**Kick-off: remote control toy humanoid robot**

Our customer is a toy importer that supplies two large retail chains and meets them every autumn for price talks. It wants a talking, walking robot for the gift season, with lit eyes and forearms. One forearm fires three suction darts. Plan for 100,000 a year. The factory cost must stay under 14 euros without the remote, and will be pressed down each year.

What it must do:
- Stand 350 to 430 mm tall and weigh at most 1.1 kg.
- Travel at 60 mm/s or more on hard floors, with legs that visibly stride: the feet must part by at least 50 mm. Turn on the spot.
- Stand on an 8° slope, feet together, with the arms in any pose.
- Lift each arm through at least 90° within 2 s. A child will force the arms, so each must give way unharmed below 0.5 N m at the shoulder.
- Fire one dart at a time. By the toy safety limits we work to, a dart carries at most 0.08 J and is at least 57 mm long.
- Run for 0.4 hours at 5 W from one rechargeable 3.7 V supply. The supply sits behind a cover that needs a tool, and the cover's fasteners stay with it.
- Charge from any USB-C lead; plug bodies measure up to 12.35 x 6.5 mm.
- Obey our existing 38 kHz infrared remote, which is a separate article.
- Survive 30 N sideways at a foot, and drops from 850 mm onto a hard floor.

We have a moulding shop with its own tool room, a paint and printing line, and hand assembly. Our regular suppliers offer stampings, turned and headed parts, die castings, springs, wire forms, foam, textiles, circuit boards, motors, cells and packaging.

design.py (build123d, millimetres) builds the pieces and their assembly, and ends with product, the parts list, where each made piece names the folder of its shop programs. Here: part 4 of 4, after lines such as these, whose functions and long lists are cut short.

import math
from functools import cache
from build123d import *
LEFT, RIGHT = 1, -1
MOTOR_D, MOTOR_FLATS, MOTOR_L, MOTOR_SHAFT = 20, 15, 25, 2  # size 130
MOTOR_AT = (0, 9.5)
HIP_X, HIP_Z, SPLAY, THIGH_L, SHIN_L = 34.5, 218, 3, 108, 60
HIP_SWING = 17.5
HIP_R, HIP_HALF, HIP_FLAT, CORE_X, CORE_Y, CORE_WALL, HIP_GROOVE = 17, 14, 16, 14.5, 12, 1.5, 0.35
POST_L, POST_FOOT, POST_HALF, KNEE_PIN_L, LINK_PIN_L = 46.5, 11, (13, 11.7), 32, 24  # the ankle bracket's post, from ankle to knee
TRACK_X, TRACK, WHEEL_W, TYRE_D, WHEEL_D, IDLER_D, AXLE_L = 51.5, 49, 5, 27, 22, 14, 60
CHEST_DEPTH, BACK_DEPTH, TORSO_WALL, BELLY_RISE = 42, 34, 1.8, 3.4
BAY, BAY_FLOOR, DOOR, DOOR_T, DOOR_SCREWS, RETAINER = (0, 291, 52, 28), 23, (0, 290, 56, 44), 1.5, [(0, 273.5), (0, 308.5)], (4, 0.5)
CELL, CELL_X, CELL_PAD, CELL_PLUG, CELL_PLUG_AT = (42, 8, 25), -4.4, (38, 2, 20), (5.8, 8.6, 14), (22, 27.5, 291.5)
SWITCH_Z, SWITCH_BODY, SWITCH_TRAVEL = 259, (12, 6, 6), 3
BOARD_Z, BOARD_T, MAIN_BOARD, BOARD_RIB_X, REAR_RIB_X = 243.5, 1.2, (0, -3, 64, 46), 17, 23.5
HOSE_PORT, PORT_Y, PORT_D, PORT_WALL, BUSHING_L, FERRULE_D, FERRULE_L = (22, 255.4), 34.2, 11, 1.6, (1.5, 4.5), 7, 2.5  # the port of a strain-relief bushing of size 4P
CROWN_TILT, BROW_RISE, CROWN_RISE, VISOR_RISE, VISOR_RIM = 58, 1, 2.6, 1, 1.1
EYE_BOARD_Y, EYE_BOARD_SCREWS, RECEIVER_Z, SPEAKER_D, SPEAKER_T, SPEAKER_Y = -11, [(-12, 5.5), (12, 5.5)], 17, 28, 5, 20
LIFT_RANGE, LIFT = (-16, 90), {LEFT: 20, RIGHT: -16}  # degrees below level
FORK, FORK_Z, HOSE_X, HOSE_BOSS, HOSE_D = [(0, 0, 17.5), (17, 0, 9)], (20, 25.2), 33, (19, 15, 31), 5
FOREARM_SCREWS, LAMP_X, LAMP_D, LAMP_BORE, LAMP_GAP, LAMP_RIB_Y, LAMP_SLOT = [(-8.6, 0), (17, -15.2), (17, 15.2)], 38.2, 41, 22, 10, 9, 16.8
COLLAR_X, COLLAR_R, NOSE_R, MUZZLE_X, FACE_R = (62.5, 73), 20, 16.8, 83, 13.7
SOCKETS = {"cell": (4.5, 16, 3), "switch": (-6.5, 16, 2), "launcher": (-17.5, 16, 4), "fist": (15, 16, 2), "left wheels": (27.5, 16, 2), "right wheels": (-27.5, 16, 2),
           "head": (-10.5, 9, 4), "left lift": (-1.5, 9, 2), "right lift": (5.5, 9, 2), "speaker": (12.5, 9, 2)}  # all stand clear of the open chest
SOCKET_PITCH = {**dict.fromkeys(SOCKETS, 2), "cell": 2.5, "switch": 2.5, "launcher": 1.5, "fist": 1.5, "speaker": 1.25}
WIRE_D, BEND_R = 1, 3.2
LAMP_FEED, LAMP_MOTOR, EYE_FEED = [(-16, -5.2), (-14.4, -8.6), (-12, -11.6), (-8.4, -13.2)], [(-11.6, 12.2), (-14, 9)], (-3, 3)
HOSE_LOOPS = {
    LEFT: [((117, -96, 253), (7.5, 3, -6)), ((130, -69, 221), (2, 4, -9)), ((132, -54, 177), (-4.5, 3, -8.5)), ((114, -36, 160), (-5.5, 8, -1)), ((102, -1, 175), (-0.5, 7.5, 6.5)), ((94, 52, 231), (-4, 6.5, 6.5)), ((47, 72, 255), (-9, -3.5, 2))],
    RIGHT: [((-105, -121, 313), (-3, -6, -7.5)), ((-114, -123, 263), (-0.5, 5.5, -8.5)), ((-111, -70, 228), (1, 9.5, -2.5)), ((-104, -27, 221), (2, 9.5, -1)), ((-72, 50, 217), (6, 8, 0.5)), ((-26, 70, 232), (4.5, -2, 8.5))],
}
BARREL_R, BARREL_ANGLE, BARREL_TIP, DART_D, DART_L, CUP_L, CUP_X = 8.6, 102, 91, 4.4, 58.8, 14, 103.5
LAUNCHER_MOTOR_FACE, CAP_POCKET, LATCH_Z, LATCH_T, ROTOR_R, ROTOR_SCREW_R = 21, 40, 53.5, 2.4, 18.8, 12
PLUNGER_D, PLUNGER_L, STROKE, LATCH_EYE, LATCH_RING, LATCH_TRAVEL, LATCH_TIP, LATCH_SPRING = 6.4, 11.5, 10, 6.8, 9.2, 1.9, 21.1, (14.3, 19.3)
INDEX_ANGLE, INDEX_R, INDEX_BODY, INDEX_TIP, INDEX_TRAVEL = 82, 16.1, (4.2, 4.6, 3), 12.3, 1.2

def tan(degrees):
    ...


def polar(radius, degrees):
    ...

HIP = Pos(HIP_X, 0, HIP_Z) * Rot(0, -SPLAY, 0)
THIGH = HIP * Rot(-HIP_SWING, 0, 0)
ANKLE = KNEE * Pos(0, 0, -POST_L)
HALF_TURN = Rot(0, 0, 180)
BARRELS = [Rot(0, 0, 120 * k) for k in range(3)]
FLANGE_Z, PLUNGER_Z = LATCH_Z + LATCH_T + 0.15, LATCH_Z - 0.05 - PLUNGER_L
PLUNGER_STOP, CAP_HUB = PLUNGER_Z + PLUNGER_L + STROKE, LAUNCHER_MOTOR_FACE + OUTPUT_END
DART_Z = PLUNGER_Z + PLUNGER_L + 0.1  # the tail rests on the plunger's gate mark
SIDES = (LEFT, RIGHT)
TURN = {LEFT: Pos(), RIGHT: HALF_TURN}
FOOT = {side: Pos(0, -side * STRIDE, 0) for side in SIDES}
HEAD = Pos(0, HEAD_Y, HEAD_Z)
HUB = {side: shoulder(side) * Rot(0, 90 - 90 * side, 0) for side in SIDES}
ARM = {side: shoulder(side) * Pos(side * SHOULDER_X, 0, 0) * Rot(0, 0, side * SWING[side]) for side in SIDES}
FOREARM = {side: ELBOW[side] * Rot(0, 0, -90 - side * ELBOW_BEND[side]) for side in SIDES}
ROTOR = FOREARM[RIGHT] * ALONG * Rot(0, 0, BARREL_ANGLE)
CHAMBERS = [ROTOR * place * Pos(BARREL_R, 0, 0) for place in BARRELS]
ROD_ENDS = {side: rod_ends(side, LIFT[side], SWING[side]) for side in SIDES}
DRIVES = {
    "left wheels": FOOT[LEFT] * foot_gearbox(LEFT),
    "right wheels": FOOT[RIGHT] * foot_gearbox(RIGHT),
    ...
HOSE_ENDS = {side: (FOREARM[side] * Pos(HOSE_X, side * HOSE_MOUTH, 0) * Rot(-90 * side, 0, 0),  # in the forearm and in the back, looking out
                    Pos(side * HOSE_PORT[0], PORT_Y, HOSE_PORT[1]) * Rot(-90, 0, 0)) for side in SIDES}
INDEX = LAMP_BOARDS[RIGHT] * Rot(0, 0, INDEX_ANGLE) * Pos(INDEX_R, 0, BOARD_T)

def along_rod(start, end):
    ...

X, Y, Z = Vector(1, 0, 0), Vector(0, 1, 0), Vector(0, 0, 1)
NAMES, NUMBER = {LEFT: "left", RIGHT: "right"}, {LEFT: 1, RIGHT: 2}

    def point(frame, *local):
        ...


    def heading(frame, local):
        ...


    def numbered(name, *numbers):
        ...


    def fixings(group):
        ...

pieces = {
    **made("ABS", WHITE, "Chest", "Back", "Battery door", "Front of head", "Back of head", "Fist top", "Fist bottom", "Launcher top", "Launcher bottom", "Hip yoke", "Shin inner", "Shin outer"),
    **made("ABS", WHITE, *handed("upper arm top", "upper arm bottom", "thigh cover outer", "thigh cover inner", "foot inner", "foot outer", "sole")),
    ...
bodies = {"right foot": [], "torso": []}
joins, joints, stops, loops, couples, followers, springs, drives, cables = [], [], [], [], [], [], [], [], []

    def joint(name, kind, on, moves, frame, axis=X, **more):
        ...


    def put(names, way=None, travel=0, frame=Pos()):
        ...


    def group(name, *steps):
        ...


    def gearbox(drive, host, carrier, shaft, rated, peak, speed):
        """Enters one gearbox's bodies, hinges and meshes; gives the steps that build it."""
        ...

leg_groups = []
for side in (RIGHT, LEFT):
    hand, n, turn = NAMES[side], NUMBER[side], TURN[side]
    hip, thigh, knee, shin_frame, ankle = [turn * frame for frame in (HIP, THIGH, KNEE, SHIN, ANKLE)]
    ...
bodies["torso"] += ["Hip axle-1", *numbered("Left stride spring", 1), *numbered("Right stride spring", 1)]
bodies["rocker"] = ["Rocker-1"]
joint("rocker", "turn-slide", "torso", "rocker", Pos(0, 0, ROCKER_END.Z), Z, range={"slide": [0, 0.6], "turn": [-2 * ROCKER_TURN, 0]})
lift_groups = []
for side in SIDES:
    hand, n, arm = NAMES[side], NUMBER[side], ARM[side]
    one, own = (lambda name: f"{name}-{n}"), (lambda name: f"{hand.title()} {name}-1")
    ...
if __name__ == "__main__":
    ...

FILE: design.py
    def arm_group(side, kind, inside, top, outside=()):
        hand, n, hub, arm = NAMES[side], NUMBER[side], HUB[side], ARM[side]
        clutch = [f"Clutch spring-{n}", f"Clutch plate-{n}", f"Lift gear-{n}", f"Washer-{n}", *fixings(f"{hand} clutch")]
        return group(
            f"{hand} arm",
            put([f"{hand.title()} upper arm bottom-1"]), put([f"{hand.title()} swing lever-1"], Z, 25, arm),
            group(f"{hand} shoulder", put([f"Shoulder hub-{n}"]), put([f"Shoulder block-{n}"], X, 20, hub), put(fixings(f"{hand} block"), -X, 45, hub),
                  put([f"Swing rod-{n}"], -X, 45, along_rod(*ROD_ENDS[side])), *[put([name], -X, 30, hub) for name in clutch]),
            put([f"@{hand} shoulder"], Z, 55, arm), *[put(names, Z, 35, arm) for names in ([f"Small washer-{n + 4}"], fixings(f"{hand} lever"), [f"Swing spring-{n}"])],
            group(f"{hand} forearm", put([f"{kind} bottom-1"]), group(f"{hand} elbow", put([f"Elbow block-{n}"]), put([f"Elbow frame-{n}"], Y, 30, arm)), put([f"@{hand} elbow"], Z, 40, arm),
                  *inside, put([f"Hose ferrule-{n}"], Z, 30, arm), put(numbered(f"{kind} window", 1, 2), Z, 20, arm), put([top], Z, 35, arm), put(fixings(f"{hand} forearm"), -Z, 40, arm), *outside),
            put([f"@{hand} forearm"], Z, 60, arm), put([f"{hand.title()} upper arm top-1"], Z, 35, arm), put(fixings(f"{hand} upper arm"), -Z, 55, arm),
        )

    joins.append(["Fist window-3", "Fist top-1", "glue"])
    fist = [put(["Lamp board-1"], Z, 50, ARM[LEFT]), group("fist top", put(["Fist top-1"]), put(["Fist window-3"], -Z, 25, ARM[LEFT]))]

    # Launcher: the rotor carries each latch over the cam in the bottom shell
    bodies["right arm"] += ["Muzzle collar-1", "Index switch-1"]
    bodies["index"] = ["Index plunger-1"]
    bodies["rotor"] = ["Rotor-1", "Rotor cap-1", "Muzzle face-1", *fixings("rotor"), *numbered("Latch spring", 1, 2, 3), *numbered("Firing spring", 1, 2, 3)]
    joins += [["Muzzle collar-1", "Launcher top-1", "glue"], ["Muzzle face-1", "Rotor-1", "glue"], ["Rotor cap-1", "Output shaft-3", "press"], ["Index switch-1", "Lamp board-2", "solder"]]
    joint("index", "slide", "right arm", "index", INDEX * Pos(0, 0, INDEX_BODY[2] / 2), range=[0, INDEX_TRAVEL])
    followers.append({"joint": "index", "between": ["Index plunger-1", "Rotor cap-1"], "toward": -1})
    joint("rotor", "hinge", "right arm", "rotor", ROTOR * Pos(0, 0, CAP_HUB), Z)
    for k, (place, chamber) in enumerate(zip(BARRELS, CHAMBERS), 1):
        slider, middle = ROTOR * place, (LATCH_Z + FLANGE_Z) / 2
        bodies.update({f"latch {k}": [f"Latch-{k}"], f"plunger {k}": [f"Plunger-{k}"], f"dart {k}": [f"Dart shaft-{k}", f"Dart cup-{k}"]})
        joins.append([f"Dart cup-{k}", f"Dart shaft-{k}", "overmould"])
        joint(f"latch {k}", "slide", "rotor", f"latch {k}", slider * Pos(LATCH_SPRING[0], 0, middle), -X, range=[0, LATCH_TRAVEL])
        joint(f"plunger {k}", "slide", "rotor", f"plunger {k}", chamber * Pos(0, 0, LATCH_Z), Z, range=[0, STROKE], holds_by=[f"Latch-{k}", f"Plunger-{k}"],
              after={"rotor": (270 - BARREL_ANGLE - 120 * (k - 1)) % 360, f"dart {k}": STROKE})
        joint(f"dart {k}", "slide", "rotor", f"dart {k}", chamber * Pos(0, 0, MUZZLE_X), Z, range=[0, BARREL_TIP - DART_Z + 5], comes_out=True, holds_by=[f"Dart shaft-{k}", f"Latch-{k}"])
        stops.append({"joint": f"plunger {k}", "at": STROKE, "between": [f"Plunger-{k}", "Rotor-1"]})
        followers.append({"joint": f"latch {k}", "between": [f"Latch-{k}", "Launcher bottom-1", f"Plunger-{k}", f"Dart shaft-{k}"], "toward": -1})
        springs.append({"copy": f"Latch spring-{k}", "from": ["rotor", point(slider, LATCH_SPRING[0], 0, middle)], "to": [f"latch {k}", point(slider, LATCH_SPRING[1], 0, middle)]})
        springs.append({"copy": f"Firing spring-{k}", "from": ["rotor", point(chamber, 0, 0, CAP_POCKET + 1.5)], "to": [f"plunger {k}", point(chamber, 0, 0, PLUNGER_Z + PLUNGER_L - 1.4)]})
    launcher = [
        group("launcher drive", *gearbox("rotor", "right arm", "rotor", "Output shaft-3", 0.04, 0.1, 210),
              group("rotor", put(["Rotor cap-1"]), *[put(numbered(name, 1, 2, 3), Z, 25, ROTOR) for name in ("Firing spring", "Plunger", "Latch", "Latch spring")],
                    put(["Rotor-1"], Z, 15, ROTOR), put(fixings("rotor"), -Z, 30, ROTOR), put(["Muzzle face-1"], Z, 15, ROTOR)),
              put(["@rotor"], Z, 15, ROTOR)),
        put(["@launcher drive"], Z, 50, ARM[RIGHT]),
        group("index board", put(["Lamp board-2"]), put(["Index switch-1", "Index plunger-1"], Z, 8, INDEX)), put(["@index board"], Z, 50, ARM[RIGHT]),
    ]

    # Torso and head
    bodies["torso"] += ["Chest-1", "Back-1", "Belly shield-1", "Battery door-1", "Cell-1", "Switch-1", "Main board-1", "Front of head-1", "Back of head-1", "Visor-1", "Eye lens-1", "Crown-1", "Ear-1", "Ear-2", "Eye board-1", "Speaker-1"]
    bodies["torso"] += ["Switch strap-1", "Cell plug-1", "Cell pad-1", *numbered("Retainer", 1, 2), *numbered("Hose bushing", 1, 2), *[name for key in ("eye board", "head", "torso", "strap", "door") for name in fixings(key)]]
    bodies["switch"] = ["Switch knob-1"]
    joins += [["Belly shield-1", "Chest-1", "glue"], ["Eye lens-1", "Visor-1", "glue"], ["Speaker-1", "Back of head-1", "glue"], ["Cell pad-1", "Battery door-1", "glue"]]
    joins += [[bushing, "Back-1", "snap"] for bushing in numbered("Hose bushing", 1, 2)]
    joins += [[trim, "Front of head-1", "glue"] for trim in ("Visor-1", "Crown-1", "Ear-1", "Ear-2")]
    joint("switch", "slide", "torso", "switch", Pos(0, BACK_DEPTH, SWITCH_Z), range=[-SWITCH_TRAVEL, 0], holds_by=["Switch knob-1", "Switch-1"])

    order = [
        put(["Chest-1"]), put(["Belly shield-1"], -Y, 12), put(["Main board-1"], Y, 35),
        put(["Left stride spring-1", "Right stride spring-1"], Y, 35),
        group("legs", put(["Hip axle-1"]), *leg_groups, put(["@right leg"], X, 45, HALF_TURN * HIP), put(["Rocker-1"], -X, 12, HALF_TURN * HIP), put(["@left leg"], X, 45, HIP)), put(["@legs"], Y, 50),
        *lift_groups, put(["@right lift drive"], Y, 50), put(["@left lift drive"], Y, 50),
        arm_group(LEFT, "Fist", fist, "@fist top"), arm_group(RIGHT, "Launcher", launcher, "Launcher top-1", [put(["Muzzle collar-1"], Z, 35, ROTOR)]),
        *[{"put": [f"@{NAMES[side]} arm"], "path": [[0, 23, 0], [0, 0, 75]]} for side in (RIGHT, LEFT)],
        group("head", put(["Front of head-1"]), group("visor", put(["Visor-1"]), put(["Eye lens-1"], Y, 20)), put(["@visor"], -Y, 25),
              put(["Eye board-1"], Y, 20), put(fixings("eye board"), Y, 25), group("back of head", put(["Back of head-1"]), put(["Speaker-1"], -Y, 30)),
              put(["@back of head"], Y, 15), put(fixings("head"), Y, 45), put(["Crown-1"], -Y, 20, Rot(-CROWN_TILT, 0, 0)), put(["Ear-1"], X, 15), put(["Ear-2"], -X, 15)),
        put(["@head"], Y, 50),
        group("back", put(["Back-1"]), put(["Switch-1", "Switch knob-1"], -Y, 45), put(["Switch strap-1"], -Y, 45), put(fixings("strap"), -Y, 45)),
        # The hoses' plugs pass through the open ports and go in while the back is held off; it then slides home along the hoses
        put(["@back"], Y, 45), put(fixings("torso"), Y, 50), put(numbered("Hose bushing", 1, 2), Y, 12),
        put(["Cell plug-1"], Y, 20), put(["Cell-1"], Y, 20), put(numbered("Retainer", 1, 2), Y, 10),
        group("door", put(["Battery door-1"]), put(["Cell pad-1"], -Y, 10)), put(["@door"], Y, 10), put(fixings("door"), Y, 15),
        *[step for k in (1, 2, 3) for step in (group(f"dart {k}", put([f"Dart shaft-{k}"]), put([f"Dart cup-{k}"], Z, 15, ROTOR)), put([f"@dart {k}"], Z, 45, ROTOR))],
    ]

    # Wiring
    def wire(colour, corners, d=WIRE_D):
        """A lead laid along corners (body, point), with a round bend at each."""
        spots = [Vector(spot) for _, spot in corners]
        runs = [b - a for a, b in zip(spots, spots[1:])]
        through = [[corners[0][0], spots[0], runs[0]]]
        for (body, _), spot, before, after in zip(corners[1:], spots[1:], runs, runs[1:]):
            lead = BEND_R * d * tan(before.get_angle(after) / 2)
            through += [[body, spot - before.normalized() * lead, before], [body, spot + after.normalized() * lead, after]]
        through.append([corners[-1][0], spots[-1], runs[-1]])
        cables.append({"d": d, "finish": f"{colour} plastic", "through": [[body, point(Pos(spot)), point(Pos(way.normalized()))] for body, spot, way in through]})

    def on(body, frame, *spots):
        return [(body, point(frame, *spot)) for spot in spots]

    def plug(name, pin, top):
        """A lead's start at a pin of the main board, and the corner above it at the height top."""
        x, y, count = SOCKETS[name]
        return on("torso", Pos(x + (pin - (count - 1) / 2) * SOCKET_PITCH[name], y, 0), (0, 0, BOARD_Z + BOARD_T), (0, 0, top))

    def in_torso(*spots):
        return on("torso", Pos(), *spots)

    BEHIND_MOTORS = BAY_FLOOR - 3.2
    for pin, (way, colour) in enumerate(((-1, "red"), (1, "black"))):
        tag = lambda drive: DRIVES[drive] * Pos(*MOTOR_AT) * Pos(4 * way, MOTOR_FLATS / 2 + 0.8, 2 - MOTOR_L)
        for side in SIDES:
            hand, turn, gap = NAMES[side], TURN[side], 0.55 * way * side
            down = lambda body, frame, *spots: on(f"{hand} {body}", turn * frame * Pos(gap, 0, 0), *spots)
            wire(colour, plug(f"{hand} wheels", pin, 257.5 - gap) + in_torso((side * (36 - gap), 12, 257.5 - gap), (side * (36 - gap), 8, 248))  # the bow over the board gives the hip its slack
                 + down("thigh", THIGH, (0, 0, HIP_R + 3), (0, 0, 11), (4.5, 6.5, 5), (4.5, 6.5, 14 - THIGH_L), (4.5, 3.25, 6 - THIGH_L))
                 + down("foot", ANKLE, (4.5, 3.25, POST_L), (4.5, 3.25, POST_L - 5), (4.5, 8, POST_L - 12), (4.5, 8, -8))
                 + on(f"{hand} foot", FOOT[side] * Pos(side * (TRACK_X - 1.5), 0, 0), (0.6 * way, 0, 44), (0.6 * way, 0, 33.3), (5 + 0.6 * way, 21 + 0.6 * way, 33.3))
                 + on(f"{hand} foot", tag(f"{hand} wheels"), (0, 1.5, 7), (0, 0, 0)))
            lift_tag = tag(f"{hand} lift")
            wire(colour, plug(f"{hand} lift", pin, 258 + gap) + in_torso((-side * (7 + gap), side * 20.2, 264)) + on("torso", lift_tag, (2.4, 2.2, gap), (0, 0, 0)))
        wire(colour, plug("switch", pin, 256.2) + in_torso((-5 + 0.6 * way, 4, 256.2), (-5 + 0.6 * way, -20 - 0.6 * way, 256.2), (2.2 - 0.6 * way, -20 - 0.6 * way, SWITCH_Z), (2.2 - 0.6 * way, 13, SWITCH_Z))  # a loop long enough for the open back
             + on("torso", Pos(3 * pin, BACK_DEPTH - TORSO_WALL - SWITCH_BODY[1] - 3, SWITCH_Z), (0, -3, 0), (0, 0, 0)))
        wire(colour, plug("speaker", pin, 259.5) + in_torso((0.8 + 0.6 * way, BEHIND_MOTORS, 266), (0.8 + 0.6 * way, BEHIND_MOTORS, 292))
             + on("torso", HEAD, (2.5 + way, 1, -50), (2.5 + way, 1, -10), (2.5 * way, SPEAKER_Y - 3.6, -10)))
        wire(colour, on("right arm", FOREARM[RIGHT], (LAMP_X, *LAMP_MOTOR[pin]), (33.5, *LAMP_MOTOR[pin]), (29, -11.3 - 0.5 * way, 15.2 - 0.5 * way), (17, -9.5 - 0.35 * way, 16.6 - 0.4 * way), (7.5, -9.5 - 0.35 * way, 16.6 - 0.4 * way), (4, -6.5, 19 - 0.4 * way))
             + on("right arm", tag("rotor"), (0, 0.6 - 0.4 * way, 3), (0, 0, 0)), 0.8)
    for pin, colour in enumerate(("red", "white", "black")):  # plus, thermistor, minus
        step, half = 1.1 * (pin - 1), CELL_PLUG[2] / 2
        lead, x = Pos(*CELL_PLUG_AT) * Pos(0, (pin - 1) * SOCKET_PITCH["cell"], 0), SOCKETS["cell"][0] + step
        above = CELL_PLUG_AT[2] + half + 4.5 + step
        wire(colour, plug("cell", pin, 262) + in_torso((x, BEHIND_MOTORS, 268), (x, BEHIND_MOTORS, 290), (x - 2, 10, above), (CELL_PLUG_AT[0] + step, 10, above)) + on("torso", lead, (step, 0, above - CELL_PLUG_AT[2]), (0, 0, half)))
        wire(colour, on("torso", lead, (0, 0, -half), (0, 0, -half - 3.6), (CELL_X + CELL[0] / 2 - CELL_PLUG_AT[0], 0, -half - 3.6)))
    for pin, colour in enumerate(("red", "black", "yellow", "white")):
        across, x = HEAD * Pos(EYE_FEED[0] + (pin - 1.5) * SOCKET_PITCH["head"], 0, 0), 1.1 * pin - 4.5
        wire(colour, plug("head", pin, 259.5) + in_torso((x, BEHIND_MOTORS, 266), (x, BEHIND_MOTORS, 292)) + on("torso", across, (0, 2, -50), (0, 2, EYE_FEED[1]), (0, EYE_BOARD_Y + BOARD_T, EYE_FEED[1])))
    for side, name in zip(SIDES, ("fist", "launcher")):
        arm, (mouth, port) = f"{NAMES[side]} arm", HOSE_ENDS[side]
        for pin, colour in enumerate(("red", "blue", "black", "green")[: SOCKETS[name][2]]):
            u, v = polar(0.8, 225 - 90 * pin)
            wire(colour, plug(name, pin, 258.5) + on("torso", port, (u, v, -BUSHING_L[1] - 3), (u, v, -BUSHING_L[1])))
            wire(colour, on(arm, mouth, (u, side * v, 0)) + on(arm, FOREARM[side], (HOSE_X, side * 21, -1 - 0.6 * pin), (HOSE_X, *LAMP_FEED[pin]), (LAMP_X, *LAMP_FEED[pin])))
        loop = [[arm if (spot, way) in HOSE_LOOPS[side][:-2] else "torso", list(spot), point(Pos(Vector(way).normalized()))] for spot, way in HOSE_LOOPS[side]]
        cables.append({"d": HOSE_D, "finish": "black rubber", "through": [*[[arm, point(mouth, 0, 0, z), heading(mouth, Z)] for z in (0, FERRULE_L)], *loop, *[["torso", point(port, 0, 0, z), heading(port, -Z)] for z in (6, -BUSHING_L[1])]]})

    product = {
        "name": "Fobos 2 infrared toy robot",
        "yearly": 100000,
        "pieces": pieces,
        "bodies": bodies,
        "joins": joins,
        "joints": joints,
        "stops": stops,
        "loops": loops,
        "couples": couples,
        "followers": followers,
        "springs": springs,
        "drives": drives,
        "rolls": {"along": [0, -1, 0], "wheels": [["left wheels", "Tyre-1"], ["right wheels", "Tyre-2"], ["left idlers", "Idler wheel-1"], ["right idlers", "Idler wheel-3"]]},
        "tools": [{"on": "Rotor-1", "at": point(ROTOR, 0, 0, BARREL_TIP), "payload_kg": 0.004}],  # three darts
        # Rails: 3.7 V from the cell, through its plug, the slide switch (the only stop) and a 2.5 A resettable fuse; 3.0 V, 0.2 A from a regulator for controller, memory and receiver.
        # Charging: 5 V from the USB-C socket in the back, through a TP4056 at 0.25 A, which watches the cell's thermistor on the third wire.
        # Wheel motors: one DRV8847, by a pair of wires down each leg. Lift motors: a second DRV8847, by a pair each. A shunt of 0.3 ohm limits each bridge to 0.5 A.
        # Launcher motor: a low-side MOSFET with its diode and 4.7 ohm in series, through the right hose and the lamp board. It is cut off as the index switch, on a fourth wire, closes, and coasts to rest between two shots; if jammed, after 2 s.
        # Forearm lamps: one transistor, through both hoses. Eye lamps and 38 kHz receiver: four wires through the neck. Speaker: a class D amplifier, by a pair through the neck.
        # No brakes or encoders: the other moves are timed.
        "cables": cables,
        "order": order,
        "show": [
            {"light": True, "move": {"roll": 60, "left lift": 60, "right lift": 90}, "seconds": 1.5},
            {"move": {"left hip": 2 * HIP_SWING, "left lift": LIFT_RANGE[0] - LIFT[LEFT]}, "seconds": 1.2},
            {"move": {"left hip": 0, "left lift": 0, "right lift": 0, "roll": 120}, "seconds": 1.5},
            *[step for shot, k in enumerate((2, 1, 3)) for step in (
                {"move": {"rotor": 120 * shot + 270 - 120 - BARREL_ANGLE}, "seconds": 0.5 if shot else 0.3},
                {"move": {f"plunger {k}": STROKE, f"dart {k}": BARREL_TIP - DART_Z + 5}, "seconds": 0.3})],
            {"move": {"rotor": 360}, "seconds": 0.3},
        ],
        "spec": {"size": [None, None, 390], "grams": 920, "volts": 3.7, "watts": 5, "run_hours": 0.4},
    }
